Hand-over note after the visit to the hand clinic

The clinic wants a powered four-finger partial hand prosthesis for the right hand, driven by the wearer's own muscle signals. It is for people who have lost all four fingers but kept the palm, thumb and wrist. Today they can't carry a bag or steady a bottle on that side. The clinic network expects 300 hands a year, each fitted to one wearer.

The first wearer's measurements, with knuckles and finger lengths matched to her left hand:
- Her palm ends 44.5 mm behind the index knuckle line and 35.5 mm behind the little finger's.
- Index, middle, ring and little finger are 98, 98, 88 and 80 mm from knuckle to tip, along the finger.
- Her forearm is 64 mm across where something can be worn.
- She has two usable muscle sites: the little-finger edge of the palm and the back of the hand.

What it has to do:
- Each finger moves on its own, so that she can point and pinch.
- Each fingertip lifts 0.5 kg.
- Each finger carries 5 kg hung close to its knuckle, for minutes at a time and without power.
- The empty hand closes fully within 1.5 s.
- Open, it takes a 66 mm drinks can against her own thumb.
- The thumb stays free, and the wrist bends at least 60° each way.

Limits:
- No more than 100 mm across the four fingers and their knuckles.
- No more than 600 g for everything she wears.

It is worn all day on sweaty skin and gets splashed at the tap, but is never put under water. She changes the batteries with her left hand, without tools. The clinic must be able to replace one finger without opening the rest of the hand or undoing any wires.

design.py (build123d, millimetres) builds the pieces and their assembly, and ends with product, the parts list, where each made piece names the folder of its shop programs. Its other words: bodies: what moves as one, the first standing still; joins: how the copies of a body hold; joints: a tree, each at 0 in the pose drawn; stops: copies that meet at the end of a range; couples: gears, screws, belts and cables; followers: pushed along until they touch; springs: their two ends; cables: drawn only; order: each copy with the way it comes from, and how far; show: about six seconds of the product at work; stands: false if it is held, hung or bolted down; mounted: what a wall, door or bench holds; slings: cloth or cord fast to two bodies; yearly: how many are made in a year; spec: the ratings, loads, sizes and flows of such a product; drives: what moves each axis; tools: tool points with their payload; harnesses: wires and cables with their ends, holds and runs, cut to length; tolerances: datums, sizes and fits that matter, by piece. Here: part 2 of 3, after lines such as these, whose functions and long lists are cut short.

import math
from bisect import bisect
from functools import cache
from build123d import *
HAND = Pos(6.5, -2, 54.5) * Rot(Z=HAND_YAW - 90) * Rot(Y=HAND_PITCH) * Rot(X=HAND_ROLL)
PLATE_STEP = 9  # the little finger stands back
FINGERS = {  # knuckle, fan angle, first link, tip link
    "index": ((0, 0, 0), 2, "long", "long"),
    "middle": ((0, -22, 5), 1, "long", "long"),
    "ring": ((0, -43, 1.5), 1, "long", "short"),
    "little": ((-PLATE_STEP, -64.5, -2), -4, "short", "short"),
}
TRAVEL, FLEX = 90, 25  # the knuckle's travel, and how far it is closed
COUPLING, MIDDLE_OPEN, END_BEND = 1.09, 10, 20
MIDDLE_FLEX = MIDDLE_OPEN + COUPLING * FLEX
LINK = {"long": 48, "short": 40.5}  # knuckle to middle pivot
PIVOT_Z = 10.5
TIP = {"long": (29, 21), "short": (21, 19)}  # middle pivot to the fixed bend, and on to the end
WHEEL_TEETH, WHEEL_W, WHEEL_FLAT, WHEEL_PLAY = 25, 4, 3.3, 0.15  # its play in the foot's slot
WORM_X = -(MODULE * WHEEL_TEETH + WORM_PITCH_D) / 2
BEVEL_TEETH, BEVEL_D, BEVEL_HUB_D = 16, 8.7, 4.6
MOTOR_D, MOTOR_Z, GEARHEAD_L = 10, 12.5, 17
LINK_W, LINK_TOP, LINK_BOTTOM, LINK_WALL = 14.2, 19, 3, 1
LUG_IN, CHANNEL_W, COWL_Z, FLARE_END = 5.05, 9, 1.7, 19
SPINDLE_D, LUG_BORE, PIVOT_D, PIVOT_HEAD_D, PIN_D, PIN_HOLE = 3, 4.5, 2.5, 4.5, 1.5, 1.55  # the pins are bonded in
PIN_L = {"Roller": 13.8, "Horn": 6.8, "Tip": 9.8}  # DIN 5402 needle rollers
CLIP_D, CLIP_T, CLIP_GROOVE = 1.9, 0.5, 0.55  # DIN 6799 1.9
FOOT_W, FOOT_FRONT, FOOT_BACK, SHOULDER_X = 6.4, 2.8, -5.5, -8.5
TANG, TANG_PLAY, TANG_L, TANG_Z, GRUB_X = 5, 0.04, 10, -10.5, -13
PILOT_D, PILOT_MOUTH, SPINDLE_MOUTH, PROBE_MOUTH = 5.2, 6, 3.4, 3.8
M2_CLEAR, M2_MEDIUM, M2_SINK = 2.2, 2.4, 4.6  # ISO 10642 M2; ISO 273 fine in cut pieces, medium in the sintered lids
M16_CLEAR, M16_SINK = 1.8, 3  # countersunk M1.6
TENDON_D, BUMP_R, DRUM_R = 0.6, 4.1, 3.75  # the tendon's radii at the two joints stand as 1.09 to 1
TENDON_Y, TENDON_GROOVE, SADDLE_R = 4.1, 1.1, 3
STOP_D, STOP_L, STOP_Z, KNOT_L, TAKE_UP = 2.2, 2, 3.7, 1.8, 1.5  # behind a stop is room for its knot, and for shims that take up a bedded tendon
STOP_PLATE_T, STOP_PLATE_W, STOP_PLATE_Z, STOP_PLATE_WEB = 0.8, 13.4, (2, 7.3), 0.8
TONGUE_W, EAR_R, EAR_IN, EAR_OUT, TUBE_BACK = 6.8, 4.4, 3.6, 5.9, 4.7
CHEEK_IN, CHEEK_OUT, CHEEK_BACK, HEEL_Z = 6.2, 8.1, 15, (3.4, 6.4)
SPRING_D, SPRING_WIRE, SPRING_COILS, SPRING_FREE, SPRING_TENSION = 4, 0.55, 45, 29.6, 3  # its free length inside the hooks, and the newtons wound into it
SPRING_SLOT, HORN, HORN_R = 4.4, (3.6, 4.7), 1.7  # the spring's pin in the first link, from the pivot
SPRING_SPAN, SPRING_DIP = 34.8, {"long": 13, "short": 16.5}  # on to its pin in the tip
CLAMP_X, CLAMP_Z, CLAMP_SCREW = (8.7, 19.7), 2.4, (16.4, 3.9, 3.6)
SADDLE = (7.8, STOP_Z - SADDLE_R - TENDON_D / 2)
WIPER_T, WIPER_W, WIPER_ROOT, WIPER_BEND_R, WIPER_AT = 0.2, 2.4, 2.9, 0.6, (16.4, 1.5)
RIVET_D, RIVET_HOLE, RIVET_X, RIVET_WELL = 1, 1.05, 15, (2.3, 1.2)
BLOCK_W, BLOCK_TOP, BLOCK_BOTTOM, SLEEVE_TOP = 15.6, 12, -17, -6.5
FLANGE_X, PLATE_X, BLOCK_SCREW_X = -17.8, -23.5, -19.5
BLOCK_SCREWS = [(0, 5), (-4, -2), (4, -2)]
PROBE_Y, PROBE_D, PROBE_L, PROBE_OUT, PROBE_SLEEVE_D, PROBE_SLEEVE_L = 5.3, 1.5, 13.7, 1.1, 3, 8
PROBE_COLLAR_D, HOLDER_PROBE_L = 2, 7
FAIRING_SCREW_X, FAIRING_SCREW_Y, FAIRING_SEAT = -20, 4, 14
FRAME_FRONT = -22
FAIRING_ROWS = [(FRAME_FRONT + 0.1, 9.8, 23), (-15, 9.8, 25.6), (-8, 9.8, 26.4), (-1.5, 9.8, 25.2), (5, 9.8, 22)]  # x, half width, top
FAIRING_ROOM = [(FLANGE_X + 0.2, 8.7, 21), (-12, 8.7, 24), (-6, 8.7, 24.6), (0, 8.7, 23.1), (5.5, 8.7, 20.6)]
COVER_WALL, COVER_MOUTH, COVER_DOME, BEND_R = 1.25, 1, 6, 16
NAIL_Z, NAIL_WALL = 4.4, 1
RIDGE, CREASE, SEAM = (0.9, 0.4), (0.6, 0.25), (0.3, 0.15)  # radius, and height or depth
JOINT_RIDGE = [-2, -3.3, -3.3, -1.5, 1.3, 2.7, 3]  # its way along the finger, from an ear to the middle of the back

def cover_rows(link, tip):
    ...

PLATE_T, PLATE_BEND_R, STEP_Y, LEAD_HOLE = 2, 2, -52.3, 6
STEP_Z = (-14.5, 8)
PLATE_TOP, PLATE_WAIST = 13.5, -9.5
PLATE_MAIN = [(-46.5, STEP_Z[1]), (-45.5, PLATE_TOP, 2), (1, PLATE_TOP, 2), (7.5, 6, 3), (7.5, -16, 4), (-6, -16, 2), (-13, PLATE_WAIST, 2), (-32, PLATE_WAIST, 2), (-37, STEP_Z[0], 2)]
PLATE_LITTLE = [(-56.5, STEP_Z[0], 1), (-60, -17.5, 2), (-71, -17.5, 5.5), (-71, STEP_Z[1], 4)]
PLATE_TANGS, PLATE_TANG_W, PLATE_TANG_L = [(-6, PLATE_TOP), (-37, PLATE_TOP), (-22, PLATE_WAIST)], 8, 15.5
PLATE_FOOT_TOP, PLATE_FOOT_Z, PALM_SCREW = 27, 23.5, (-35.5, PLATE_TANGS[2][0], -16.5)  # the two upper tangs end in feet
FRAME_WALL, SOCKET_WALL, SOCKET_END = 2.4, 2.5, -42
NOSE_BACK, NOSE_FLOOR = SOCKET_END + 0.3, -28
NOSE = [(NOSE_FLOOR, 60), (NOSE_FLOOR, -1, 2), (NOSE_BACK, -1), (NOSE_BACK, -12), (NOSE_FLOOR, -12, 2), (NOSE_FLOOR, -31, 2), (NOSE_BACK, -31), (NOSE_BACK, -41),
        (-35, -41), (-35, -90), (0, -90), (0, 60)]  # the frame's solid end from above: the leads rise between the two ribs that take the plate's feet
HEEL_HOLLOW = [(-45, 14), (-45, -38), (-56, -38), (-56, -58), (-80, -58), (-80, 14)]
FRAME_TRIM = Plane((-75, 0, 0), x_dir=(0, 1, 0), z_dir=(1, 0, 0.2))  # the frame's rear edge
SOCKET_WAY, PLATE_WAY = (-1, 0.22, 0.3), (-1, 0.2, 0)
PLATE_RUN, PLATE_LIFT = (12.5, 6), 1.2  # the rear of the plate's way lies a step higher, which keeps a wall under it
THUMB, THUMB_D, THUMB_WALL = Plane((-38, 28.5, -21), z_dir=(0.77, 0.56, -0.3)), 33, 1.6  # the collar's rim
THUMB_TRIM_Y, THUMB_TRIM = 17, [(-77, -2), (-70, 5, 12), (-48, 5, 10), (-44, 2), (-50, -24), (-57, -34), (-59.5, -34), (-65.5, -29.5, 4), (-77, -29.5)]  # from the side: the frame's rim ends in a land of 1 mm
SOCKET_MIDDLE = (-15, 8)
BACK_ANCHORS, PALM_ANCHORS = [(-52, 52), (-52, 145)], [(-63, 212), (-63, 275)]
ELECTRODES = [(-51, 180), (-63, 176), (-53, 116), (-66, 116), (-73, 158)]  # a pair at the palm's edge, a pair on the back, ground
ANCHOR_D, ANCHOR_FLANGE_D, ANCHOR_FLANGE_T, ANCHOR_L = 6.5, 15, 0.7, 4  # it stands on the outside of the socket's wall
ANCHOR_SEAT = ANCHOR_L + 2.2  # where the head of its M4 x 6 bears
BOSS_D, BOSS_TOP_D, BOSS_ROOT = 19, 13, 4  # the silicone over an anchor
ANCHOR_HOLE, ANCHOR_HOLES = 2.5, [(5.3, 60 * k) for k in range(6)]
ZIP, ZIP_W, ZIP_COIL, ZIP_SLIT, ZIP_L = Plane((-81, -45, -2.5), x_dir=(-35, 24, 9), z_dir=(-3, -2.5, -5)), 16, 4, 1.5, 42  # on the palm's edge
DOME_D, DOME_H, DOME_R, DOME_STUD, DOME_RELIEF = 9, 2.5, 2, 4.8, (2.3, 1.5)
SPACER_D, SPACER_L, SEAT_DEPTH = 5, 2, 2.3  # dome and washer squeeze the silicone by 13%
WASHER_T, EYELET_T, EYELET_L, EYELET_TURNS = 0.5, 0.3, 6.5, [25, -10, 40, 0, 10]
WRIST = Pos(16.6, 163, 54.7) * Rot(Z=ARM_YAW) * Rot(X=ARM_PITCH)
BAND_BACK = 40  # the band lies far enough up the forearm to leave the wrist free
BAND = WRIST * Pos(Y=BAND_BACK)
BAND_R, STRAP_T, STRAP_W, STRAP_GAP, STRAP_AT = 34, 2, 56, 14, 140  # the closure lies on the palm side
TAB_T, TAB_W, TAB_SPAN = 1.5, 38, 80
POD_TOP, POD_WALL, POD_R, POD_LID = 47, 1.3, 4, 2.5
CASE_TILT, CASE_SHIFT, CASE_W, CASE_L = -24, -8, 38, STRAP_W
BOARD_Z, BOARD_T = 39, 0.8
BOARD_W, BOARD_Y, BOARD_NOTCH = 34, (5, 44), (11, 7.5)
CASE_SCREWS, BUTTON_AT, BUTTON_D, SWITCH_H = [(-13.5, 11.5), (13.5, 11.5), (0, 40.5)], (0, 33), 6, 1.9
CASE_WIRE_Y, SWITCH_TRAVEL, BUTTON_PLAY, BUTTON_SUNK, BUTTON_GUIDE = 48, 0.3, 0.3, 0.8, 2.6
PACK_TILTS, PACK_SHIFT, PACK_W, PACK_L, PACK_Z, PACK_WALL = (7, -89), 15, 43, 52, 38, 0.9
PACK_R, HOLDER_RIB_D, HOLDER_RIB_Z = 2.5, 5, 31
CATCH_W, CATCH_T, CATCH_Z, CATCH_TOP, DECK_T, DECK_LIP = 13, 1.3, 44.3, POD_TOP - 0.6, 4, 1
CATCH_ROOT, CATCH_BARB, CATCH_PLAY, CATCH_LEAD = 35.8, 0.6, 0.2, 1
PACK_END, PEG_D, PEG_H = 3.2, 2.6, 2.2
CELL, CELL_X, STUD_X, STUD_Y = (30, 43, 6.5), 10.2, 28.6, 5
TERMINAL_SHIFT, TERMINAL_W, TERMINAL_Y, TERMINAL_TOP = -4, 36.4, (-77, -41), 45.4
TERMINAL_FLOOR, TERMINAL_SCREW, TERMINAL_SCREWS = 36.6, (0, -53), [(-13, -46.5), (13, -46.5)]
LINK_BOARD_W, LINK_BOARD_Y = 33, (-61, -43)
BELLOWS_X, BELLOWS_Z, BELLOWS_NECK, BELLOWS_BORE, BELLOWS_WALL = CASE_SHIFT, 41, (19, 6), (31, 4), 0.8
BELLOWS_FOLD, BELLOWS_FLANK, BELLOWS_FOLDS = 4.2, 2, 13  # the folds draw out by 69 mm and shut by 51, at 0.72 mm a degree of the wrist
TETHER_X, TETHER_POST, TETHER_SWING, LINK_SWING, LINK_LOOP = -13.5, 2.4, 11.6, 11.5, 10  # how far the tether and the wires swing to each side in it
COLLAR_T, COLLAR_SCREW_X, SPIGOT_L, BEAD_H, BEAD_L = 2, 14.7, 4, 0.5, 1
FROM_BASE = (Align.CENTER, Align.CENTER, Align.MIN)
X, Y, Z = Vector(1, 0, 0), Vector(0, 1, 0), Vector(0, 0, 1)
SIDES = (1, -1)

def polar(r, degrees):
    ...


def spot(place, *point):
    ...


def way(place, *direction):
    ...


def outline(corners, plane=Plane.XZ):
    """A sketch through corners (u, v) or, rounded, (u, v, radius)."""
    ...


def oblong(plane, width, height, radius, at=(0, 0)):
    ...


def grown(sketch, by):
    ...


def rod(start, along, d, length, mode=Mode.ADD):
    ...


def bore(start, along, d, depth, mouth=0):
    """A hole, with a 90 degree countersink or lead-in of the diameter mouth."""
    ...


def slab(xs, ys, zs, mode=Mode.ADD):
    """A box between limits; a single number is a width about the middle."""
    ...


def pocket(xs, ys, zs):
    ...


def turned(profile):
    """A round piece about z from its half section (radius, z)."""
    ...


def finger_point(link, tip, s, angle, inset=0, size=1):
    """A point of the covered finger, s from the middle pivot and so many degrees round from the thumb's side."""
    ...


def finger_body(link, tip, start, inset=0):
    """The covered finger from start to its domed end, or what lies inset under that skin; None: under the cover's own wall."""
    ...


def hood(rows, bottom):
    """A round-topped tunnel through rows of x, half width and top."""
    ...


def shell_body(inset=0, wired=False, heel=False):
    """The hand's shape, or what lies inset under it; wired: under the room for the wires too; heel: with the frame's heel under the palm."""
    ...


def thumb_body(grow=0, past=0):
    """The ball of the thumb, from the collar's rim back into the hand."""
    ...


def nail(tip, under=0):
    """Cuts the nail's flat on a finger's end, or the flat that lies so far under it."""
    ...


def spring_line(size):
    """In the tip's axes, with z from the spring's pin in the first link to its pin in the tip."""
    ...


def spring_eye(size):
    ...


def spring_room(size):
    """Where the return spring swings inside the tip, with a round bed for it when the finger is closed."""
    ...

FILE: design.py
def tip_core(size):
    """Two ears, each with a drum for the tendon and a heel that meets the first link when the finger is open, and the finger's end with its fixed bend."""
    swing = math.hypot(*HORN) + HORN_R + 0.6
    with BuildPart() as core:
        add(finger_body("long", size, 1.5, COVER_WALL))
        nail(size, NAIL_WALL)
        slab(120, 2 * CHEEK_OUT, 60, Mode.INTERSECT)
        with BuildSketch(Plane(Rot(Y=-MIDDLE_OPEN) * Plane.XZ.location)):
            Circle(EAR_R)
            Polygon((-TUBE_BACK, HEEL_Z[1]), (-TUBE_BACK, HEEL_Z[0]), (-3, 0), (4.5, 0), (4.5, HEEL_Z[1] - 1.5), (0, HEEL_Z[1]), align=None)
        extrude(amount=EAR_OUT, both=True)
        with BuildSketch(Plane.XZ):  # room for the first link's chin when the finger is closed
            Polygon((-3, -2), (-3, -10), (12, -10), (9.8, -3.4), (6.3, -2.4), align=None)
            Circle(EAR_R, mode=Mode.SUBTRACT)
        extrude(amount=CHEEK_OUT, both=True, mode=Mode.SUBTRACT)
        with BuildSketch(Plane.XZ):  # the tendon's open groove, round the drum and over the saddle
            top = SADDLE[1] + SADDLE_R + TENDON_GROOVE
            Polygon((0, 0), (-6, -1.5), (-6, -8), (SADDLE[0] - 1, -8), SADDLE, (SADDLE[0], SADDLE[1] + SADDLE_R), (CLAMP_X[0], SADDLE[1] + SADDLE_R), (CLAMP_X[0], top), (4.5, top), (2, 3), align=None)
            Circle(DRUM_R, mode=Mode.SUBTRACT)
            with Locations(SADDLE):
                Circle(SADDLE_R, mode=Mode.SUBTRACT)
        extrude(amount=TENDON_Y + TENDON_GROOVE / 2, both=True, mode=Mode.SUBTRACT)
        bore((0, -EAR_IN, 0), Y, 2 * swing, 2 * EAR_IN)
        pocket((-5, CLAMP_X[0] - 2), 2 * EAR_IN, (CLAMP_Z, 12))
        spring_room(size)
        pocket(CLAMP_X, 20, (CLAMP_Z, 10))
        pocket((CLAMP_X[0], CLAMP_X[0] + STOP_PLATE_T + 0.15), 20, (STOP_PLATE_Z[0], 10))
        for side in SIDES:
            with BuildSketch(Plane.XZ.offset(-side * EAR_OUT)):  # room for the first link's cheek
                Circle(TUBE_BACK)
                Polygon(polar(TUBE_BACK, 20), (0, 0), (0, -10), (8.6, -10), align=None)
            extrude(amount=CHEEK_OUT, dir=side * Y, mode=Mode.SUBTRACT)
            bore((CLAMP_SCREW[0], side * CLAMP_SCREW[1], CLAMP_Z), -Z, 1.3, 5.4)
        bore(spring_eye(size) - 10 * Y, Y, PIN_HOLE, 20)
        bore((0, -10, 0), Y, PIVOT_D, 20)
    return core.part


def make_long_tip():
    return tip_core("long")


def make_short_tip():
    return tip_core("short")


def make_stop_plate():
    """An arch over the spring that spreads each stop's pull on 17 mm2 of the tip's shoulder: 6 MPa at stall, 9 with 30 N on the fingertip."""
    (low, high), outer, inner = STOP_PLATE_Z, STOP_PLATE_W / 2, SPRING_SLOT / 2 + 0.1
    half = [(inner, high - STOP_PLATE_WEB, 1.5), (inner, low), (outer, low), (outer, high, 5)]
    with BuildPart() as plate:
        extrude(outline(half + [(-y, *rest) for y, *rest in reversed(half)], Plane.XY), STOP_PLATE_T, Z)
        for side in SIDES:
            bore((side * TENDON_Y, STOP_Z, 0), Z, TENDON_D + 0.2, STOP_PLATE_T)
    return plate.part


def make_tendon_clamp():
    """Keeps the stop plate and the tendon's two stops in place, and covers the spring; each knot lies in a window."""
    x, y, z = CLAMP_SCREW
    start, half = CLAMP_X[0] + STOP_PLATE_T, STOP_D / 2 + 0.1
    with BuildPart() as clamp:
        add(finger_body("long", "short", 1.5, COVER_WALL))
        slab((start + 0.15, CLAMP_X[1] - 0.15), 20, (CLAMP_Z, 10), Mode.INTERSECT)
        spring_room("long")
        for side in SIDES:
            near, far = side * (TENDON_Y - half), side * (TENDON_Y + half)
            extrude(outline([(near, 0), (near, STOP_Z + half, 1.1), (far, STOP_Z + half, 1.1), (far, 0)], Plane.YZ.offset(start)), STOP_L, X, mode=Mode.SUBTRACT)
            pocket((start + STOP_L, start + STOP_L + KNOT_L + TAKE_UP), (near, far), (0, 10))
            pocket((x - 1.7, x + 1.7), (side * (y - 1.8), side * 10), (z, 10))
            bore((x, side * y, z), -Z, M16_CLEAR, 3, M16_SINK)
    return clamp.part


def link_in_tip(link):
    """The first link's axes, seen from the tip link."""
    return (Pos(LINK[link], 0, PIVOT_Z) * Rot(Y=MIDDLE_FLEX)).inverse()


def skin_line(link, tip, marks, radius, height):
    """A bead along marks (s, angle) of a cover that runs out at both ends; with a negative height, a crease."""
    depths = [math.copysign(radius + 0.2 if k in (0, len(marks) - 1) else radius - abs(height), height) for k in range(len(marks))]
    points = [finger_point(link, tip, *mark, depth) for mark, depth in zip(marks, depths)]
    with BuildPart() as bead:
        for k, (mark, point) in enumerate(zip(marks, points)):
            along, inward = points[min(k + 1, len(points) - 1)] - points[max(k - 1, 0)], finger_point(link, tip, *mark, 3) - point
            with BuildSketch(Plane(point, x_dir=along.cross(inward).cross(along) * height, z_dir=along)):
                Circle(radius)
        loft()
    return bead.part


def cover_skin(link, tip):
    """A cover before it is hollowed: cut back under the knuckle, with ridges over the middle joint and link, creases at the end joint, side seams and a nail."""
    side_view, bend, last = Plane(link_in_tip(link) * Plane.XZ.location), TIP[tip][0], cover_rows(link, tip)[-1][0]
    over = range(24, 157, 11)
    with BuildPart() as skin:
        add(finger_body(link, tip, -LINK[link]))
        add(skin_line(link, tip, list(zip(JOINT_RIDGE + JOINT_RIDGE[-2::-1], over)), *RIDGE))
        add(skin_line(link, tip, [(0.6 * bend, a) for a in over], RIDGE[0], RIDGE[1] / 2))
        for s in (bend + 2, last - 6.5):
            add(skin_line(link, tip, [(s, a) for a in over], CREASE[0], -CREASE[1]), mode=Mode.SUBTRACT)
        for a in (0, 180):
            add(skin_line(link, tip, [(s, a) for s in range(last, 2 - int(LINK[link]), -2)], *SEAM))
        mouth = [(-3, -2), (FLARE_END + 1, -2), (FLARE_END + 1, 7.5, 4), (COVER_MOUTH, 7.5, 4), (COVER_MOUTH, 24), (-3, 24)]
        extrude(outline(mouth, side_view), 12, both=True, mode=Mode.SUBTRACT)
        nail(tip)
    return skin.part


def cover_room(link, tip):
    with BuildPart() as room:
        add(finger_body(link, tip, -LINK[link] - 2, None))
        nail(tip, NAIL_WALL)
    return room.part


def cover(link, tip):
    """Silicone of 20 Shore A, moulded part bent as it stands here; opening its thin stretch takes about 23 N mm."""
    with BuildPart() as sleeve:
        add(cover_skin(link, tip))
        add(cover_room(link, tip), mode=Mode.SUBTRACT)
    return sleeve.part


def make_large_cover():
    return cover("long", "long")


def make_medium_cover():
    return cover("long", "short")


def make_small_cover():
    return cover("short", "short")


# ---------------------------------------------------------------- knuckle block and fairing

BLOCK_R, BLOCK_ROOT_R, FAIRING_HOLE_DEPTH = 1.5, 2, 4.5
LEAD_SLOT, LEAD_SLOT_DEPTH, LEAD_SLOT_R = 4, 3, 1.5
BLOCK = [(PLATE_X, BLOCK_BOTTOM), (SHOULDER_X, BLOCK_BOTTOM), (SHOULDER_X, SLEEVE_TOP), (FLANGE_X, SLEEVE_TOP, BLOCK_ROOT_R), (FLANGE_X, BLOCK_TOP), (PLATE_X, BLOCK_TOP)]


def make_knuckle_block():
    """Sleeve and flange join in a neck of 4.8 mm between two radii: 40 MPa under the 1.9 N m of the rated 49 N."""
    through = SHOULDER_X - PLATE_X
    with BuildPart() as block:
        extrude(outline(BLOCK), BLOCK_W / 2, both=True)
        fillet([e for e in block.edges().filter_by(Axis.X) if abs(e.center().Z - SLEEVE_TOP) > 1], BLOCK_R)
        pocket((PLATE_X, SHOULDER_X), TANG, (TANG_Z - TANG / 2, TANG_Z + TANG / 2))
        bore((SHOULDER_X, 0, TANG_Z), -X, PILOT_D, through, PILOT_MOUTH)  # the broach's pilot
        slot = oblong(Plane.XZ, 2 * LEAD_SLOT_DEPTH, LEAD_SLOT, LEAD_SLOT_R, (PLATE_X, TANG_Z))  # the contacts' tails stand free in it for the iron
        extrude(slot, BLOCK_W, both=True, mode=Mode.SUBTRACT)
        bore((GRUB_X, 0, BLOCK_BOTTOM), Z, 3, TANG_Z - BLOCK_BOTTOM)  # M3
        for y, z in BLOCK_SCREWS:
            bore((FLANGE_X, y, z), -X, M2_SINK, FLANGE_X - BLOCK_SCREW_X)
            bore((BLOCK_SCREW_X, y, z), -X, M2_CLEAR, 5, M2_SINK)
        for side in SIDES:
            bore((SHOULDER_X, side * PROBE_Y, TANG_Z), -X, PROBE_SLEEVE_D, through, PROBE_MOUTH)
            bore((FAIRING_SCREW_X, side * FAIRING_SCREW_Y, BLOCK_TOP), -Z, 2, FAIRING_HOLE_DEPTH)  # M2
            bore((FAIRING_SCREW_X, side * FAIRING_SCREW_Y, BLOCK_TOP), -Z, 1.6, FAIRING_HOLE_DEPTH + 1)
    return block.part


PROBE_SLEEVE = [(PROBE_D / 2 - 0.025, 0), (PROBE_MOUTH / 2 - 0.1, 0), (PROBE_MOUTH / 2 - 0.1, 0.1), (PROBE_SLEEVE_D / 2 + 0.02, (PROBE_MOUTH - PROBE_SLEEVE_D) / 2 - 0.02),
                (PROBE_SLEEVE_D / 2 + 0.02, PROBE_SLEEVE_L - 0.4), (PROBE_SLEEVE_D / 2 - 0.2, PROBE_SLEEVE_L), (PROBE_D / 2 - 0.025, PROBE_SLEEVE_L)]


def make_contact_sleeve():
    """PTFE, which bears the soldering; 0.04 tight, and the contact's spring presses its cone into the block's countersink."""
    return turned(PROBE_SLEEVE)


def make_spring_contact(length=PROBE_L):
    """The plunger points to -z, pressed in by 0.7."""
    with BuildPart() as probe:
        rod((0, 0, 0), Z, PROBE_D, length)
        rod((0, 0, 0), -Z, 0.9, PROBE_OUT)
        fillet(probe.edges().sort_by(Axis.Z)[0], 0.3)
        rod((0, 0, 0), -Z, PROBE_COLLAR_D, 0.4)
    return probe.part


def make_knuckle_fairing():
    mouth = FAIRING_ROWS[-1][0]
    with BuildPart() as fairing:
        add(hood(FAIRING_ROWS, BLOCK_BOTTOM))
        add(hood(FAIRING_ROOM, BLOCK_BOTTOM - 1), mode=Mode.SUBTRACT)
        pocket((PLATE_X, FLANGE_X + 1), BLOCK_W + 0.3, (BLOCK_BOTTOM, BLOCK_TOP))
        extrude(outline([(mouth + 1, 16), (mouth - 2, -6, 14), (SHOULDER_X - 2, BLOCK_BOTTOM - 1), (mouth + 1, BLOCK_BOTTOM - 1)]), 12, both=True, mode=Mode.SUBTRACT)
        for side in SIDES:
            bore((FAIRING_SCREW_X, side * FAIRING_SCREW_Y, FAIRING_SEAT), -Z, 2.2, 3)
            extrude(oblong(Plane.XY.offset(FAIRING_SEAT), 8, 4.2, 2, at=(FAIRING_SCREW_X - 2, side * FAIRING_SCREW_Y)), 12, mode=Mode.SUBTRACT)
    return fairing.part


# ---------------------------------------------------------------- plate, frame and socket

KNUCKLES = {name: Pos(at) * Rot(X=fan) for name, (at, fan, link, tip) in FINGERS.items()}
POD = BAND * Rot(Y=CASE_TILT)
BELLOWS = WRIST * Rot(Y=CASE_TILT)
BELLOWS_IN_HAND = HAND.inverse() * BELLOWS
BEND_OUT = PLATE_BEND_R + PLATE_T
STEP_FROM, STEP_TO = STEP_Y + BEND_OUT + 1, STEP_Y - PLATE_BEND_R - 1
FOOT_SCREWS = [(PLATE_X - PLATE_TANG_L, y, PLATE_FOOT_Z) for y, z in PLATE_TANGS[:2]]


def plate_seats():
    """The plate's two flat faces, each as a sketch."""
    return [outline([(STEP_FROM, STEP_Z[1]), *PLATE_MAIN, (STEP_FROM, STEP_Z[0])], Plane.YZ.offset(PLATE_X)),
            outline([(STEP_TO, STEP_Z[0]), *PLATE_LITTLE, (STEP_TO, STEP_Z[1])], Plane.YZ.offset(PLATE_X - PLATE_STEP))]


def make_mounting_plate():
    back, low = PLATE_X - PLATE_T, PLATE_X - PLATE_STEP
    with BuildPart() as plate:
        for seat in plate_seats():
            extrude(seat, PLATE_T, -X)
        step = [(PLATE_X, STEP_FROM), (PLATE_X, STEP_Y, BEND_OUT), (low, STEP_Y, PLATE_BEND_R), (low, STEP_TO), (low - PLATE_T, STEP_TO),
                (low - PLATE_T, STEP_Y + PLATE_T, BEND_OUT), (back, STEP_Y + PLATE_T, PLATE_BEND_R), (back, STEP_FROM)]
        extrude(outline(step, Plane.XY.offset(STEP_Z[0])), STEP_Z[1] - STEP_Z[0], Z)
        for y, z in PLATE_TANGS:
            outer, inner, end = z + math.copysign(BEND_OUT + 1, z), z + math.copysign(PLATE_BEND_R + 1, z), PLATE_X - PLATE_TANG_L
            foot = [(end + PLATE_T, outer, PLATE_BEND_R), (end + PLATE_T, PLATE_FOOT_TOP), (end, PLATE_FOOT_TOP), (end, inner, BEND_OUT)]
            tang = [(PLATE_X, z), (PLATE_X, outer, BEND_OUT), *(foot if z > 0 else [(end, outer), (end, inner)]), (back, inner, PLATE_BEND_R), (back, z)]
            extrude(outline(tang, Plane.XZ.offset(-y)), PLATE_TANG_W / 2, both=True)
        for knuckle in KNUCKLES.values():
            bore(spot(knuckle, PLATE_X, 0, TANG_Z), -X, LEAD_HOLE, PLATE_T)
            for y, z in BLOCK_SCREWS:
                bore(spot(knuckle, PLATE_X, y, z), -X, 2, PLATE_T)  # M2
        for at in FOOT_SCREWS:
            bore(at, X, 3.2, PLATE_T)
        bore(PALM_SCREW, Z, 2.5, 5)  # M2.5
    return plate.part


GROMMET_BORE, GROMMET_FLANGE = 4.6, (7.5, 1)  # a JST SH plug passes
GROMMET = [(GROMMET_BORE / 2, -GROMMET_FLANGE[1]), (GROMMET_FLANGE[0] / 2, -GROMMET_FLANGE[1]), (GROMMET_FLANGE[0] / 2, 0), (LEAD_HOLE / 2 - 0.03, 0),
           (LEAD_HOLE / 2 - 0.03, PLATE_T - 0.3), (LEAD_HOLE / 2 - 0.2, PLATE_T), (GROMMET_BORE / 2, PLATE_T)]


def make_lead_grommet():
    """Bonded in from behind, flush with the block's seat."""
    return turned(GROMMET)


def socket_outside():
    return shell_body(FRAME_WALL + 0.2, True)


@cache
def seat(x, angle):
    """A place on the socket's outer face, with z outward and x round the hand toward the middle of its back."""
    middle, out = Vector(x, *SOCKET_MIDDLE), Vector(0, *polar(1, angle))
    point, normal = max(socket_outside().find_intersection_points(Axis(middle, out)), key=lambda hit: (hit[0] - middle).dot(out))
    return Plane(point, x_dir=normal.cross(X) * (1 if angle > 90 else -1), z_dir=normal).location


TERMINAL_ANCHOR = Pos(TERMINAL_SHIFT + TERMINAL_SCREW[0], TERMINAL_SCREW[1], TERMINAL_FLOOR - ANCHOR_SEAT)  # under the bellows carrier


def anchor_seats():
    return [*(seat(*at) for at in BACK_ANCHORS + PALM_ANCHORS), BELLOWS_IN_HAND * TERMINAL_ANCHOR]


def boss_way(place, width, low, high):
    """Cuts the way along which an anchor's boss slides in with the socket."""
    normal, leave = way(place, *Z), Vector(SOCKET_WAY)
    with BuildSketch(Plane(spot(place, 0, 0, low), x_dir=leave - normal * leave.dot(normal), z_dir=normal)) as sketch:
        SlotCenterPoint((BOSS_D / 2, 0), (0, 0), width)
    extrude(sketch.sketch, high - low, normal, mode=Mode.SUBTRACT)


def terminal_plan(z, grow=0, place=Location()):
    return oblong(Plane(place * Pos(Z=z)), TERMINAL_W + 2 * grow, TERMINAL_Y[1] - TERMINAL_Y[0] + 2 * grow, POD_R + grow, (TERMINAL_SHIFT, sum(TERMINAL_Y) / 2))

def make_frame():
    with BuildPart() as hollow:  # the heel is hollow, and open toward the thumb
        add(shell_body(FRAME_WALL, heel=True))
        split(bisect_by=FRAME_TRIM.offset(2))
        extrude(outline(HEEL_HOLLOW, Plane.XY), 60, -Z, mode=Mode.INTERSECT)
        add(shell_body(), mode=Mode.SUBTRACT)
        for at in PALM_ANCHORS:
            bore(seat(*at).position, way(seat(*at), 0, 0, 1), 12, 40)
            boss_way(seat(*at), BOSS_D + 4, -2, ANCHOR_SEAT)
    with BuildPart() as room:
        add(shell_body(FRAME_WALL))
        extrude(outline(NOSE, Plane.XY), 70, both=True, mode=Mode.SUBTRACT)
        pocket((NOSE_BACK, 0), 100, (0, -70))
        for at in BACK_ANCHORS:
            rod(spot(seat(*at), 0, 0, ANCHOR_L), way(seat(*at), 0, 0, 1), 12, 8, Mode.SUBTRACT)
    with BuildPart() as frame:
        add(shell_body(heel=True))
        split(bisect_by=FRAME_TRIM)
        extrude(outline([(FRAME_FRONT, 60), (FRAME_FRONT, STEP_Y - 1.2), (FRAME_FRONT - PLATE_STEP, STEP_Y - 1.2), (FRAME_FRONT - PLATE_STEP, -90), (0, -90), (0, 60)], Plane.XY), 70, both=True, mode=Mode.SUBTRACT)
        add(room.part, mode=Mode.SUBTRACT)
        add(thumb_body(THUMB_WALL + 0.3, 3), mode=Mode.SUBTRACT)
        extrude(outline(THUMB_TRIM, Plane.XZ.offset(-THUMB_TRIM_Y)), THUMB_D, Y, mode=Mode.SUBTRACT)
        add(hollow.part, mode=Mode.SUBTRACT)
        back = Vector(PLATE_WAY)
        for face in plate_seats():
            for start, run in zip((Vector(), back * PLATE_RUN[0] + Z * PLATE_LIFT), PLATE_RUN):
                extrude(Pos(start) * grown(face, 0.25), (run + PLATE_T + GROMMET_FLANGE[1]) * back.length, back.normalized(), mode=Mode.SUBTRACT)
        step = [(PLATE_X, STEP_FROM), (PLATE_X, STEP_Y - 0.2, BEND_OUT), (PLATE_X - PLATE_STEP, STEP_Y - 0.2, PLATE_BEND_R), (PLATE_X - PLATE_STEP, STEP_TO),
                (-54, STEP_TO), (-54, STEP_FROM), (-57, STEP_FROM), (-57, STEP_FROM + 6), (-54, STEP_FROM + 6)]
        extrude(outline(step, Plane.XY.offset(STEP_Z[0] - 0.25)), STEP_Z[1] - STEP_Z[0] + 0.5, Z, mode=Mode.SUBTRACT)
        for y, z in PLATE_TANGS:
            rear, across = -47 if z > 0 else -58, (y - PLATE_TANG_W / 2 - 0.25, y + PLATE_TANG_W / 2 + 5)
            pocket((PLATE_X, rear), across, (0, z + math.copysign(BEND_OUT + 1.1, z)))
            if z < 0:  # the palm tang's way opens squarely into the heel's hollow
                pocket((HEEL_HOLLOW[0][0], rear), across, (0, PALM_SCREW[2] - 1))
        (x, left, z), (x, right, z) = FOOT_SCREWS
        low, front = PLATE_TOP + BEND_OUT + 1, x + PLATE_T
        feet = [(-44, PLATE_FOOT_TOP + 0.3), (front, PLATE_FOOT_TOP + 0.3), (front, low + PLATE_BEND_R), (front + PLATE_BEND_R, low), (front + PLATE_BEND_R, 0), (-44, 0)]
        extrude(outline(feet, Plane.XZ.offset(PLATE_TANG_W / 2 + 0.25 - right)), left - right + PLATE_TANG_W + 2, Y, mode=Mode.SUBTRACT)
        for x, y, z in FOOT_SCREWS:
            bore((front, y, z), X, 2.3, 8.5, 3)
        bore(PALM_SCREW, -Z, 5.8, 6)
        bore(PALM_SCREW, Z, 2.8, 3, 5.7)
        for knuckle in KNUCKLES.values():  # the blocks stand on the plate through these windows
            window = Plane(knuckle * Plane.YZ.offset(PLATE_X - PLATE_T / 2).location)
            extrude(oblong(window, BLOCK_W + 0.5, BLOCK_TOP - BLOCK_BOTTOM + 0.5, BLOCK_R, (0, (BLOCK_TOP + BLOCK_BOTTOM) / 2)), 2.7, mode=Mode.SUBTRACT)
            extrude(oblong(window.offset(FRAME_FRONT - PLATE_X + PLATE_T / 2 + 0.05), 2 * FAIRING_ROWS[0][1] + 0.3, 70, 1), 12, mode=Mode.SUBTRACT)
        for at in PALM_ANCHORS:
            boss_way(seat(*at), BOSS_D + 0.4, -BOSS_ROOT, ANCHOR_L)
        for place in (seat(*at) for at in BACK_ANCHORS + PALM_ANCHORS):
            bore(place.position, way(place, 0, 0, 1), 4.5, 10)
            bore(spot(place, 0, 0, ANCHOR_SEAT), way(place, 0, 0, 1), 8.2, 35)
        extrude(terminal_plan(24, 0.3, BELLOWS_IN_HAND), 20, mode=Mode.SUBTRACT)
    return frame.part


BOSS = [(0, -BOSS_ROOT), (BOSS_D / 2, -BOSS_ROOT), (BOSS_D / 2, 1.5), (BOSS_TOP_D / 2, ANCHOR_L - 0.1), (0, ANCHOR_L - 0.1)]


@cache
def socket_skin():
    with BuildPart() as skin:
        add(socket_outside())
        for place in anchor_seats():
            add(place * turned(BOSS))
        pocket((SOCKET_END, 0), 200, 200)
        add(thumb_body(THUMB_WALL))
    return skin.part


@cache
def limb_model():
    """The wearer's hand, with a peg for each electrode and a fin for the zip's slit."""
    with BuildPart() as limb:
        add(shell_body(FRAME_WALL + 0.2 + SOCKET_WALL, True))
        pocket((SOCKET_END - SOCKET_WALL, 0), 200, 200)
        add(thumb_body(0, 2))
        for place in (seat(*at) for at in ELECTRODES):
            rod(spot(place, 0, 0, 0.5), way(place, 0, 0, -1), SPACER_D, 4.5)
            rod(spot(place, 0, 0, -SEAT_DEPTH), way(place, 0, 0, -1), DOME_D + 0.3, 4)
        extrude(oblong(ZIP, ZIP_L + 4, ZIP_SLIT, 0.7, (ZIP_L / 2 + 5, 0)), 6, both=True)
    return limb.part


@cache
def make_zip():
    """Closed, with its slider at the wrist, and drawn as one piece"""
    with BuildPart() as coil:
        add(shell_body(FRAME_WALL - 1, True))
        extrude(oblong(ZIP, ZIP_L - 4, ZIP_COIL, 0.5, (ZIP_L / 2, 0)), 8, both=True, mode=Mode.INTERSECT)
    with BuildPart() as fastener:
        add(shell_body(FRAME_WALL, True))
        extrude(oblong(ZIP, ZIP_L + 10, ZIP_W, 2, (ZIP_L / 2 + 5, 0)), 8, both=True, mode=Mode.INTERSECT)
        add(coil.part)
        extrude(oblong(ZIP.offset(-2), 9, 7, 2.5, (ZIP_L - 7, 0)), 4.6)
        extrude(oblong(ZIP.offset(2.4), 16, 5, 2, (ZIP_L - 13, 0)), 1)
        add(shell_body(FRAME_WALL + 0.6, True), mode=Mode.SUBTRACT)
    return fastener.part


def anchor_plugs():
    """They hold the anchors from outside, keep the silicone out of their threads, and leave 0.5 under the screws' tips."""
    with BuildPart() as plugs:
        for place in anchor_seats():
            rod(spot(place, 0, 0, ANCHOR_L), way(place, 0, 0, 1), ANCHOR_D, 1.5)
            rod(spot(place, 0, 0, ANCHOR_L), way(place, 0, 0, -1), 4, ANCHOR_L + 0.3)
    return plugs.part


def make_socket():
    """Silicone of 65 Shore A, cured through the anchors' flanges and into the zip's tapes. The anchors lie in bosses on its outside, and the wall runs on smooth and unbroken under them."""
    with BuildPart() as socket:
        add(socket_skin())
        for room in (limb_model(), anchor_plugs(), [place * make_anchor() for place in anchor_seats()], make_zip()):
            add(room, mode=Mode.SUBTRACT)
    return socket.part


ANCHOR = [(2, 0), (ANCHOR_FLANGE_D / 2, 0), (ANCHOR_FLANGE_D / 2, ANCHOR_FLANGE_T), (ANCHOR_D / 2, ANCHOR_FLANGE_T), (ANCHOR_D / 2, ANCHOR_L), (2, ANCHOR_L)]


def make_anchor():
    """Tapped M4; the silicone runs through the holes in its flange, so that it neither turns nor pulls out."""
    with BuildPart() as anchor:
        revolve(outline(ANCHOR), Axis.Z)
        for at in ANCHOR_HOLES:
            bore((*polar(*at), 0), Z, ANCHOR_HOLE, ANCHOR_FLANGE_T)
    return anchor.part


def make_electrode_dome():
    """With an M3 stud."""
    with BuildPart() as dome:
        rod((0, 0, 0), -Z, DOME_D, DOME_H)
        fillet(dome.edges().sort_by(Axis.Z)[0], DOME_R)
        rod((0, 0, 0), Z, *DOME_RELIEF)
        rod((0, 0, DOME_STUD), -Z, 3, DOME_STUD - DOME_RELIEF[1])
        chamfer(dome.edges().sort_by(Axis.Z)[-1], 0.3)
    return dome.part


def make_eyelet():
    with BuildPart() as eyelet:
        with BuildSketch():
            Circle(3)
            Rectangle(EYELET_L, 2.4, align=(Align.MIN, Align.CENTER))
            Circle(1.6, mode=Mode.SUBTRACT)
        extrude(amount=EYELET_T)
    return eyelet.part


# ---------------------------------------------------------------- bellows, in line with the controller's pod


TETHER_Y = (TERMINAL_Y[1] + SPIGOT_L - 1, 1 - COLLAR_T - SPIGOT_L)  # its posts in the carrier and in the collar


def neck(y, grow=0, size=BELLOWS_NECK):
    with BuildSketch(Plane.XZ.offset(-y)) as sketch:
        with Locations((BELLOWS_X, BELLOWS_Z)):
            SlotOverall(size[0] + 2 * grow, size[1] + 2 * grow)
    return sketch.sketch


def spigot(y, side):
    """The sleeve's cuff is glued on it, behind a bead."""
    extrude(neck(y), SPIGOT_L, side * Y)
    loft([neck(y + side * SPIGOT_L, BEAD_H), neck(y + side * (SPIGOT_L + BEAD_L))])


def tether_post(y):
    """Stands across a spigot's bore, beside the wires."""
    rod((TETHER_X, y, BELLOWS_Z - BELLOWS_NECK[1] / 2 + 0.5), Z, TETHER_POST, BELLOWS_NECK[1] - 1)


def board_bosses(shift, places, floor):
    for x, y in places:
        rod((shift + x, y, BOARD_Z), -Z, 5.4, BOARD_Z - floor)
        bore((shift + x, y, BOARD_Z), -Z, 3, 4.2)  # heat-set insert M2


def lid(plan, top, shift, places):
    """A lid with a rounded edge, on posts that clamp the board."""
    with BuildPart() as cap:
        extrude(plan(top - POD_LID), POD_LID)
        fillet(cap.faces().sort_by(Axis.Z)[-1].edges(), POD_LID - 0.4)
        extrude(plan(top - POD_LID, -POD_WALL - 0.2), POD_LID - POD_WALL, mode=Mode.SUBTRACT)
        for x, y in places:
            rod((shift + x, y, BOARD_Z + BOARD_T), Z, 4.6, top - 1 - BOARD_Z - BOARD_T)
            rod((shift + x, y, top - POD_LID), Z, 6, POD_LID - 1)
            bore((shift + x, y, top), -Z, M2_MEDIUM, 10, M2_SINK)
    return cap.part


def make_bellows_carrier():
    """Sits on the back of the socket, bedded in silicone sealant, which also stops the gate round the leads and is not drawn"""
    anchor, rim = spot(TERMINAL_ANCHOR, 0, 0, ANCHOR_L), TERMINAL_TOP - POD_LID
    across, under = (TERMINAL_SHIFT - 14, TERMINAL_SHIFT + 14), shell_body(FRAME_WALL + 0.1, True)
    with BuildPart() as gate:
        add(BELLOWS_IN_HAND.inverse() * shell_body(FRAME_WALL - 0.8))
        slab(across, (TERMINAL_Y[0] - 1, TERMINAL_Y[0] + 5), (20, rim), Mode.INTERSECT)
    with BuildPart() as carrier:
        extrude(terminal_plan(23), rim - 23)
        extrude(terminal_plan(TERMINAL_FLOOR, -POD_WALL), 10, mode=Mode.SUBTRACT)
        front, back = TERMINAL_Y[0] + POD_WALL, TERMINAL_SCREW[1] - 3.5
        extrude(oblong(Plane.XY.offset(20), TERMINAL_W - 2 * POD_WALL, back - front, POD_R - POD_WALL, (TERMINAL_SHIFT, (front + back) / 2)), 20, mode=Mode.SUBTRACT)
        add(gate.part, mode=Mode.SUBTRACT)
        board_bosses(TERMINAL_SHIFT, TERMINAL_SCREWS, TERMINAL_FLOOR)
        extrude(neck(TERMINAL_Y[1] - POD_WALL), POD_WALL, Y)
        spigot(TERMINAL_Y[1], 1)
        extrude(neck(TERMINAL_Y[1] - POD_WALL - 0.5, -1), 2 * SPIGOT_L, Y, mode=Mode.SUBTRACT)
        tether_post(TETHER_Y[0])
        add(BELLOWS_IN_HAND.inverse() * under, mode=Mode.SUBTRACT)
        extrude(Pos(Z=0.2) * BELLOWS_IN_HAND.inverse() * under.faces().sort_by(Axis.X)[0], 6, both=True, mode=Mode.SUBTRACT)  # past the socket's brim
        bore(anchor, Z, 4.4, 5)
        bore(anchor, -Z, BOSS_D + 0.4, ANCHOR_L + BOSS_ROOT)
    return carrier.part


def make_bellows_lid():
    with BuildPart() as cap:
        add(lid(terminal_plan, TERMINAL_TOP, TERMINAL_SHIFT, TERMINAL_SCREWS))
        extrude(neck(TERMINAL_Y[1] - POD_WALL - 0.5, 0.1), 3, Y, mode=Mode.SUBTRACT)
    return cap.part


def bellows_body(grow, past=0):
    """The sleeve's folds, grow outside its bore, with a cuff at each end."""
    first, last = TERMINAL_Y[1] + SPIGOT_L - 0.6, BAND_BACK - COLLAR_T - SPIGOT_L + 0.6
    lean = (grow - BELLOWS_WALL / 2) * math.tan(math.atan2(BELLOWS_FOLD, BELLOWS_FLANK) / 2)
    land = (last - first - 2 * BELLOWS_FOLDS * BELLOWS_FLANK) / (2 * BELLOWS_FOLDS - 1)
    sections = [neck(TERMINAL_Y[1] - past, grow)]
    for k in range(BELLOWS_FOLDS):
        start = first + 2 * k * (land + BELLOWS_FLANK) - lean
        stop = start + land + 2 * (BELLOWS_FLANK + lean)
        sections += [neck(start, grow, BELLOWS_BORE if k else BELLOWS_NECK),
                     *(neck(y, grow + BELLOWS_FOLD, BELLOWS_BORE) for y in (start + BELLOWS_FLANK, stop - BELLOWS_FLANK)),
                     neck(stop, grow, BELLOWS_BORE if k < BELLOWS_FOLDS - 1 else BELLOWS_NECK)]
    with BuildPart() as body:
        loft([*sections, neck(BAND_BACK - COLLAR_T + past, grow)], ruled=True)
    return body.part


def make_bellows_sleeve():
    with BuildPart() as sleeve:
        add(bellows_body(BELLOWS_WALL))
        add(bellows_body(0, 1), mode=Mode.SUBTRACT)
    return sleeve.part


def make_bellows_collar():
    with BuildPart() as collar:
        extrude(oblong(Plane.XZ, 2 * COLLAR_SCREW_X + 5.4, 8, 2.5, (BELLOWS_X, BELLOWS_Z)), COLLAR_T)
        spigot(-COLLAR_T, -1)
        extrude(neck(0, -1), COLLAR_T + SPIGOT_L + BEAD_L, mode=Mode.SUBTRACT)
        tether_post(TETHER_Y[1])
        for side in SIDES:
            bore((BELLOWS_X + side * COLLAR_SCREW_X, 0, BELLOWS_Z), -Y, 2.8, COLLAR_T)
    return collar.part


LINK_BOARD = [(-LINK_BOARD_W / 2, LINK_BOARD_Y[0]), (LINK_BOARD_W / 2, LINK_BOARD_Y[0]), (LINK_BOARD_W / 2, LINK_BOARD_Y[1] - 1.5),
              (LINK_BOARD_W / 2 - 1.5, LINK_BOARD_Y[1]), (1.5 - LINK_BOARD_W / 2, LINK_BOARD_Y[1]), (-LINK_BOARD_W / 2, LINK_BOARD_Y[1] - 1.5)]
BOARD_SIDE = [(BOARD_NOTCH[0], BOARD_Y[0]), BOARD_NOTCH, (BOARD_W / 2, BOARD_NOTCH[1]), (BOARD_W / 2, BOARD_Y[1])]
MAIN_BOARD = BOARD_SIDE + [(-x, y) for x, y in reversed(BOARD_SIDE)]


def bare_board(corners, holes):
    with BuildPart() as board:
        extrude(outline(corners, Plane.XY), BOARD_T, Z)
        with Locations(*holes):
            Hole(1.1)
    return board.part


def make_bellows_board():
    return bare_board(LINK_BOARD, TERMINAL_SCREWS)


def make_controller_board():
    return bare_board(MAIN_BOARD, CASE_SCREWS)


# ---------------------------------------------------------------- wristband


def case_plan(z, grow=0):
    return oblong(Plane.XY.offset(z), CASE_W + 2 * grow, CASE_L + 2 * grow, POD_R - 1 + grow, (CASE_SHIFT, CASE_L / 2))


def make_controller_case():
    rim = POD_TOP - POD_LID
    with BuildPart() as room:
        extrude(case_plan(25, -POD_WALL), 25)
        bore((0, 0, 0), Y, 2 * (BAND_R + 1), CASE_L)
    with BuildPart() as case:
        extrude(case_plan(22), rim - 22)
        add(room.part, mode=Mode.SUBTRACT)
        board_bosses(CASE_SHIFT, CASE_SCREWS, 25)
        for side in SIDES:
            rod((BELLOWS_X + side * COLLAR_SCREW_X, 0.5, BELLOWS_Z), Y, 6.4, 5)
            bore((BELLOWS_X + side * COLLAR_SCREW_X, 0, BELLOWS_Z), Y, 3.5, 5.5)  # heat-set insert M2.5
            x = CASE_SHIFT + side * (CASE_W - POD_WALL) / 2
            with Locations(Rot(Y=math.degrees(math.asin(x / (BAND_R + 1)))) * Pos(0, CASE_WIRE_Y, BAND_R)):
                Box(9, 4, 6, mode=Mode.SUBTRACT)  # for a holder's wires
        extrude(neck(0, -1), POD_WALL, Y, mode=Mode.SUBTRACT)
        bore((0, 0, 0), Y, 2 * BAND_R, CASE_L)
    return case.part


def make_controller_lid():
    with BuildPart() as cap:
        add(lid(case_plan, POD_TOP, CASE_SHIFT, CASE_SCREWS))
        well = (CASE_SHIFT + BUTTON_AT[0], BUTTON_AT[1], POD_TOP)
        rod(well, -Z, BUTTON_D + 2.4, BUTTON_GUIDE)
        bore(well, -Z, BUTTON_D + 0.4, BUTTON_GUIDE, BUTTON_D + 1.8)
    return cap.part


def make_power_button():
    """Sunk in its well, out of the way of a table or sleeve. Its stem stands on the switch; its flange has play under the lid, so that the lid can't press it."""
    stem, flange = BOARD_Z + BOARD_T + SWITCH_H - POD_TOP, -BUTTON_GUIDE - BUTTON_PLAY
    return turned([(0, stem), (1.2, stem), (1.2, flange - 1), (BUTTON_D / 2 + 1, flange - 1), (BUTTON_D / 2 + 1, flange), (BUTTON_D / 2, flange),
                   (BUTTON_D / 2, -BUTTON_SUNK, 0.5), (0, -BUTTON_SUNK)])


def make_power_switch():
    with BuildPart() as switch:
        Box(4.2, 2.8, SWITCH_H - SWITCH_TRAVEL, align=FROM_BASE)
        bore((0, 0, 0.6), Z, 1.9, SWITCH_H)
    return switch.part


def make_switch_plunger():
    with BuildPart() as plunger:
        rod((0, 0, SWITCH_H), -Z, 1.85, 1)
    return plunger.part


def pack_plan(z, grow=0):
    return oblong(Plane.XY.offset(z), PACK_W + 2 * grow, PACK_L + 2 * grow, POD_R - 1 + grow, (PACK_SHIFT, 0))


HOLDER_FOOT, HOLDER_WIRE_Y = 18, CASE_WIRE_Y - STRAP_W / 2


def pack_catch():
    """It opens with 6 N, at 1.6% of strain; its top lies under the pack's, and is tapered on three sides."""
    out, back = PACK_L / 2, PACK_L / 2 - CATCH_T
    barb, half = back - 0.1 - CATCH_BARB, CATCH_W / 2
    with BuildPart() as catch:
        side_view = [(out, CATCH_ROOT), (out, CATCH_TOP), (out - 0.6, CATCH_TOP), (barb, CATCH_Z + 0.3), (barb, CATCH_Z), (back, CATCH_Z), (back, CATCH_ROOT)]
        extrude(outline(side_view, Plane.YZ), half, both=True)
        edge = [(half, CATCH_ROOT), (half, CATCH_TOP - 1.5 * CATCH_LEAD), (half - CATCH_LEAD, CATCH_TOP)]
        extrude(outline(edge + [(-x, z) for x, z in reversed(edge)]), PACK_L, both=True, mode=Mode.INTERSECT)
    return catch.part


def make_battery_holder():
    """A hollow wedge on the strap, with a rib along its flank, under a deck with a catch at each end, two spring contacts, and a peg that keeps a reversed pack off."""
    end = PACK_L / 2
    with BuildPart() as rib:
        rod((PACK_SHIFT + PACK_W / 2, POD_R - end, HOLDER_RIB_Z), Y, HOLDER_RIB_D, PACK_L - 2 * POD_R)
        fillet(rib.edges().filter_by(GeomType.CIRCLE), 2)
    with BuildPart() as holder:
        extrude(pack_plan(PACK_Z - DECK_T), DECK_T)
        extrude(oblong(Plane.XY.offset(HOLDER_FOOT), PACK_W, PACK_L - 2 * DECK_LIP, POD_R - 1, (PACK_SHIFT, 0)), PACK_Z - DECK_T - HOLDER_FOOT)
        add(rib.part)
        room = oblong(Plane.XY.offset(HOLDER_FOOT + POD_WALL), PACK_W - 2 * POD_WALL, PACK_L - 2 * PACK_END, 1.7, (PACK_SHIFT, 0))
        extrude(room, PACK_Z - 2 * POD_WALL - HOLDER_FOOT, mode=Mode.SUBTRACT)
        with Locations((STUD_X, 0, PACK_Z)):
            Cone(PEG_D / 2, PEG_D / 2 - 0.4, PEG_H, align=FROM_BASE)
        for side in SIDES:
            pocket((PACK_SHIFT - CATCH_W / 2 - 0.7, PACK_SHIFT + CATCH_W / 2 + 0.7), (side * (end - CATCH_T - 0.7), side * end), (CATCH_ROOT, PACK_Z))
            add(Pos(PACK_SHIFT) * Rot(Z=90 - 90 * side) * pack_catch())
            rod((STUD_X, side * STUD_Y, PACK_Z), -Z, 4.4, 5.5)
            bore((STUD_X, side * STUD_Y, PACK_Z), -Z, PROBE_D + 0.1, 6)
            bore((STUD_X, side * STUD_Y, PACK_Z), -Z, PROBE_COLLAR_D + 0.4, PROBE_OUT)
            pocket((-10, 12), (side * (HOLDER_WIRE_Y - 2), side * (HOLDER_WIRE_Y + 2)), (30, PACK_Z - POD_WALL))
        bore((0, -end, 0), Y, 2 * BAND_R, PACK_L)
    return holder.part


def pack_body():
    """Each end has a notch for a catch, flared below, with a ledge for the barb and room for a fingernail behind it."""
    end, width, depth = PACK_L / 2, CATCH_W + 0.4, CATCH_T + 0.1
    with BuildPart() as pack:
        extrude(pack_plan(PACK_Z), POD_TOP - PACK_Z)
        fillet(pack.faces().sort_by(Axis.Z)[-1].edges(), PACK_R)
        for side in SIDES:
            across = (PACK_SHIFT - width / 2, PACK_SHIFT + width / 2)
            pocket(across, (side * (end - depth), side * PACK_L), (PACK_Z, POD_TOP))
            pocket(across, (side * (end - depth - CATCH_BARB - 0.2), side * PACK_L), (CATCH_Z - CATCH_PLAY, POD_TOP))
            extrude(oblong(Plane.XY.offset(POD_TOP - 1.6), 8, 2 * PACK_END - 0.8, 1, (PACK_SHIFT, side * end)), 2, mode=Mode.SUBTRACT)
            for z, flare in ((PACK_Z, CATCH_LEAD), (PACK_Z + 2 * CATCH_LEAD, 0)):
                with BuildSketch(Plane((PACK_SHIFT, side * end, z))):
                    Rectangle(width + 2 * flare, 2 * (depth + flare))
            loft(mode=Mode.SUBTRACT)
    return pack.part


def pack_floor_plan(z, grow=0):
    return oblong(Plane.XY.offset(z), PACK_W - 1.8 + 2 * grow, PACK_L - 2 * PACK_END + 2 * grow, 1.5 + grow, (PACK_SHIFT, 0))


def make_pack_shell():
    with BuildPart() as room:
        extrude(pack_floor_plan(PACK_Z, -0.5), POD_TOP - PACK_Z - PACK_WALL)
        fillet(room.faces().sort_by(Axis.Z)[-1].edges(), PACK_WALL)
    with BuildPart() as shell:
        add(pack_body())
        extrude(pack_floor_plan(PACK_Z), PACK_WALL, mode=Mode.SUBTRACT)
        add(room.part, mode=Mode.SUBTRACT)
    return shell.part


STUD_D, STUD_HEAD_D, STUD_HEAD_T, STUD_L = 2, 3.5, 0.5, 3.5
STUD = [(0, 0), (STUD_HEAD_D / 2, 0), (STUD_HEAD_D / 2, STUD_HEAD_T), (STUD_D / 2, STUD_HEAD_T), (STUD_D / 2, STUD_L - 0.3), (STUD_D / 2 - 0.2, STUD_L), (0, STUD_L)]


def make_pack_floor():
    with BuildPart() as floor:
        extrude(pack_floor_plan(PACK_Z, -0.1), PACK_WALL)
        for side in SIDES:
            rod((STUD_X, side * STUD_Y, PACK_Z), Z, STUD_HEAD_D + 1, 2)
            bore((STUD_X, side * STUD_Y, PACK_Z), Z, STUD_D + 0.1, 2)
            bore((STUD_X, side * STUD_Y, PACK_Z), Z, STUD_HEAD_D + 0.2, STUD_HEAD_T)
        rod((STUD_X, 0, PACK_Z), Z, PEG_D + 2, PEG_H + 1.1)
        bore((STUD_X, 0, PACK_Z), Z, PEG_D + 0.3, PEG_H + 0.3, PEG_D + 1.1)
    return floor.part


def make_pack_contact():
    return turned(STUD)


def make_cell():
    with BuildPart() as cell:
        Box(*CELL, align=FROM_BASE)
        fillet(cell.edges().filter_by(Axis.Y), 1)
    return cell.part


def band_arc(inner, thickness, width, span):
    """An arc of strip about y, with its middle on +z."""
    with BuildPart() as strip:
        with BuildSketch(Plane(Rot(Y=-span / 2) * Plane.YZ.location)):
            with Locations((0, inner + thickness / 2)):
                Rectangle(width, thickness)
        revolve(axis=Axis.Y, revolution_arc=span)
    return strip.part


def make_strap():
    return band_arc(BAND_R - STRAP_T, STRAP_T, STRAP_W, 360 - STRAP_GAP)


def make_strap_tab():
    """Hook tape, sewn to one end of the strap; it holds on the other's loop face."""
    return band_arc(BAND_R, TAB_T, TAB_W, TAB_SPAN)


# ---------------------------------------------------------------- standard parts


def screw(d, length, head):
    """head: its half section from the shank up; the face that bears lies on z = 0, a countersunk head's top too."""
    top = head[-1][1]
    with BuildPart() as piece:
        revolve(outline([(0, -length), (0.4 * d, -length), (d / 2, 0.1 * d - length), *head, (0, top)]), Axis.Z)
        with BuildSketch(Plane.XY.offset(top)):
            RegularPolygon(0.36 * d, 6)
        extrude(amount=-0.35 * d, mode=Mode.SUBTRACT)
    return piece.part


def countersunk(d, length, head_d):
    return screw(d, length, [(d / 2, (d - head_d) / 2), (head_d / 2, 0)])


def button_head(d, length):
    return screw(d, length, [(d / 2, 0), (0.95 * d, 0), (0.95 * d, 0.08 * d), (0.78 * d, 0.42 * d, 0.8 * d), (0.4 * d, 0.55 * d)])


def cap_head(d, length):
    return screw(d, length, [(d / 2, 0), (0.95 * d, 0), (0.95 * d, d, 0.1 * d)])


def make_tang_screw():
    return screw(2.9, 9.5, [(1.45, 0), (2.75, 0), (2.75, 2.4, 1)])


def tube(bore_d, d, length, start=0):
    return turned([(bore_d / 2, start), (d / 2, start), (d / 2, start + length), (bore_d / 2, start + length)])


def needle(name):
    half = [(0, PIN_L[name] / 2), (PIN_D / 2 - 0.15, PIN_L[name] / 2), (PIN_D / 2, PIN_L[name] / 2 - 0.15)]
    return turned([(r, -z) for r, z in half] + half[::-1])


RIVET_Y = LINK_W / 2 - RIVET_WELL[1]
RIVET_GRIP = RIVET_Y - LUG_IN + WIPER_T


def make_rivet():
    head = [(RIVET_D / 2, 0), (0.875 * RIVET_D, 0), (0.55 * RIVET_D, 0.6 * RIVET_D, 0.7 * RIVET_D), (0, 0.6 * RIVET_D)]
    return turned([(r, -RIVET_GRIP - z, *more) for r, z, *more in reversed(head)] + head)


def make_grub_screw():
    with BuildPart() as grub:
        revolve(outline([(0, -4), (1.15, -4), (1.5, -3.65), (1.5, 0), (0, 0)]), Axis.Z)
        with BuildSketch():
            RegularPolygon(0.87, 6)
        extrude(amount=-1.5, mode=Mode.SUBTRACT)
    return grub.part


def make_nut():
    with BuildPart() as nut:
        with BuildSketch():
            RegularPolygon(2.75, 6, major_radius=False)
            Circle(1.5, mode=Mode.SUBTRACT)
        extrude(amount=1.5)
    return nut.part


def make_clip():
    with BuildPart() as clip:
        with BuildSketch():
            Circle(PIVOT_HEAD_D / 2)
            Circle(CLIP_D / 2, mode=Mode.SUBTRACT)
            Polygon((0, -0.7), (3, -1.3), (3, 1.3), (0, 0.7), align=None, mode=Mode.SUBTRACT)
        extrude(amount=CLIP_T)
    return clip.part


SPRING_L = SPRING_SPAN - PIN_D


def make_return_spring():
    """0.5 N a mm, with hooks reduced to a bore of 1.6. Inside them it is 33.5 long open (5 N, 28 N mm) and 41.1 closed (8.8 N, 10 N mm or more, and there the cover helps).
    Its safety for millions of strokes is 1.2 in the hooks and 1.5 in the coils.
    Drawn between the pins, without the hooks that lie round them"""
    return tube(SPRING_D - 2 * SPRING_WIRE, SPRING_D, SPRING_L)


# ---------------------------------------------------------------- where the pieces stand

ACROSS = {1: Rot(X=-90), -1: Rot(X=90)}  # z toward that side of a finger
BACKWARD, FORWARD = Rot(Y=-90), Rot(Y=90)
COVERS = {("long", "long"): "Large cover", ("long", "short"): "Medium cover", ("short", "short"): "Small cover"}


class Finger:
    """The axes of one finger's moving parts, and the names of its copies."""

    def __init__(self, name):
        self.name, self.number = name, list(FINGERS).index(name) + 1
        self.link_size, self.tip_size = FINGERS[name][2:]
        self.length = LINK[self.link_size]
        self.base = HAND * KNUCKLES[name]
        self.link = self.base * Rot(Y=FLEX)
        self.tip = self.link * Pos(self.length, 0, PIVOT_Z) * Rot(Y=MIDDLE_FLEX)
        self.pivots = [self.link * Pos(self.length, side * CHEEK_OUT, PIVOT_Z) * FORWARD * ACROSS[-side] for side in SIDES]
        self.spring = self.tip * spring_line(self.tip_size) * Pos(Z=PIN_D / 2)
        self.worm = self.link * Pos(WORM_X) * Rot(Z=WHEEL_TEETH * FLEX)
        self.shaft = self.link * Pos(WORM_X, 0, MOTOR_Z) * BACKWARD * Rot(Z=180 / BEVEL_TEETH - WHEEL_TEETH * FLEX)
        sizes = [f[2:] for f in list(FINGERS.values())[:self.number]]
        links, tips = [s[0] for s in sizes].count(self.link_size), [s[1] for s in sizes].count(self.tip_size)
        self.housing, self.motor, self.output = (f"{self.link_size.title()} {piece}-{links}" for piece in ("housing", "gearmotor", "gearmotor shaft"))
        self.core = f"{self.tip_size.title()} tip-{tips}"
        self.cover = f"{COVERS[sizes[-1]]}-{sizes.count(sizes[-1])}"

    def one(self, piece):
        return f"{piece}-{self.number}"

    def all(self, piece, count=2):
        return [f"{piece}-{count * (self.number - 1) + k + 1}" for k in range(count)]


fingers = [Finger(name) for name in FINGERS]
electrodes = [HAND * seat(*at) * Rot(Z=turn) for at, turn in zip(ELECTRODES, EYELET_TURNS)]
holders = [BAND * Rot(Y=tilt) * Pos(Y=STRAP_W / 2) * Rot(Z=turn) for tilt, turn in zip(PACK_TILTS, (0, 180))]
CLOSURE = BAND * Pos(Y=STRAP_W / 2) * Rot(Y=STRAP_AT)
TERMINAL, CASE = BELLOWS * Pos(TERMINAL_SHIFT), POD * Pos(CASE_SHIFT)
TACT_SWITCH = "tact switch 4.2 x 2.8 x 1.9, 32 V 50 mA, 4 N, surface mount"
EYELET_Z = SPACER_L + WASHER_T - SEAT_DEPTH


def copies(piece, count, first=1):
    return [f"{piece}-{first + k}" for k in range(count)]


def finger_bodies(f):
    roller_pin, horn_pin, eye_pin = f.one("Roller pin"), f.one("Horn pin"), f.one("Tip pin")
    return {
        f"{f.name} link": [f.housing, f.cover, f.motor, f.one("Gear carrier"), f.one("Gear cowl"), *f.all("Worm bush"), *f.all("Carrier screw", 4), *f.all("Sliding contact"),
                           *f.all("Contact rivet"), *f.all("Rivet cap"), *f.all("Knuckle bush"), f.one("Roller"), roller_pin, horn_pin, *f.all("Middle pivot"), *f.all("Pivot clip")],
        f"{f.name} tip": [f.core, f.one("Stop plate"), *f.all("Tendon stop"), f.one("Tendon clamp"), *f.all("Clamp screw"), eye_pin, f.one("Return spring")],
        f"{f.name} worm": [f.one("Worm"), f.one("Worm shaft"), f.all("Bevel gear")[0]],
        f"{f.name} gearhead": [f.output, f.all("Bevel gear")[1]],
    }


def hinge(name, on, moves, place, axis, **more):
    return {"name": name, "type": "hinge", "on": on, "moves": moves, "at": place.position, "axis": way(place, *axis), **more}
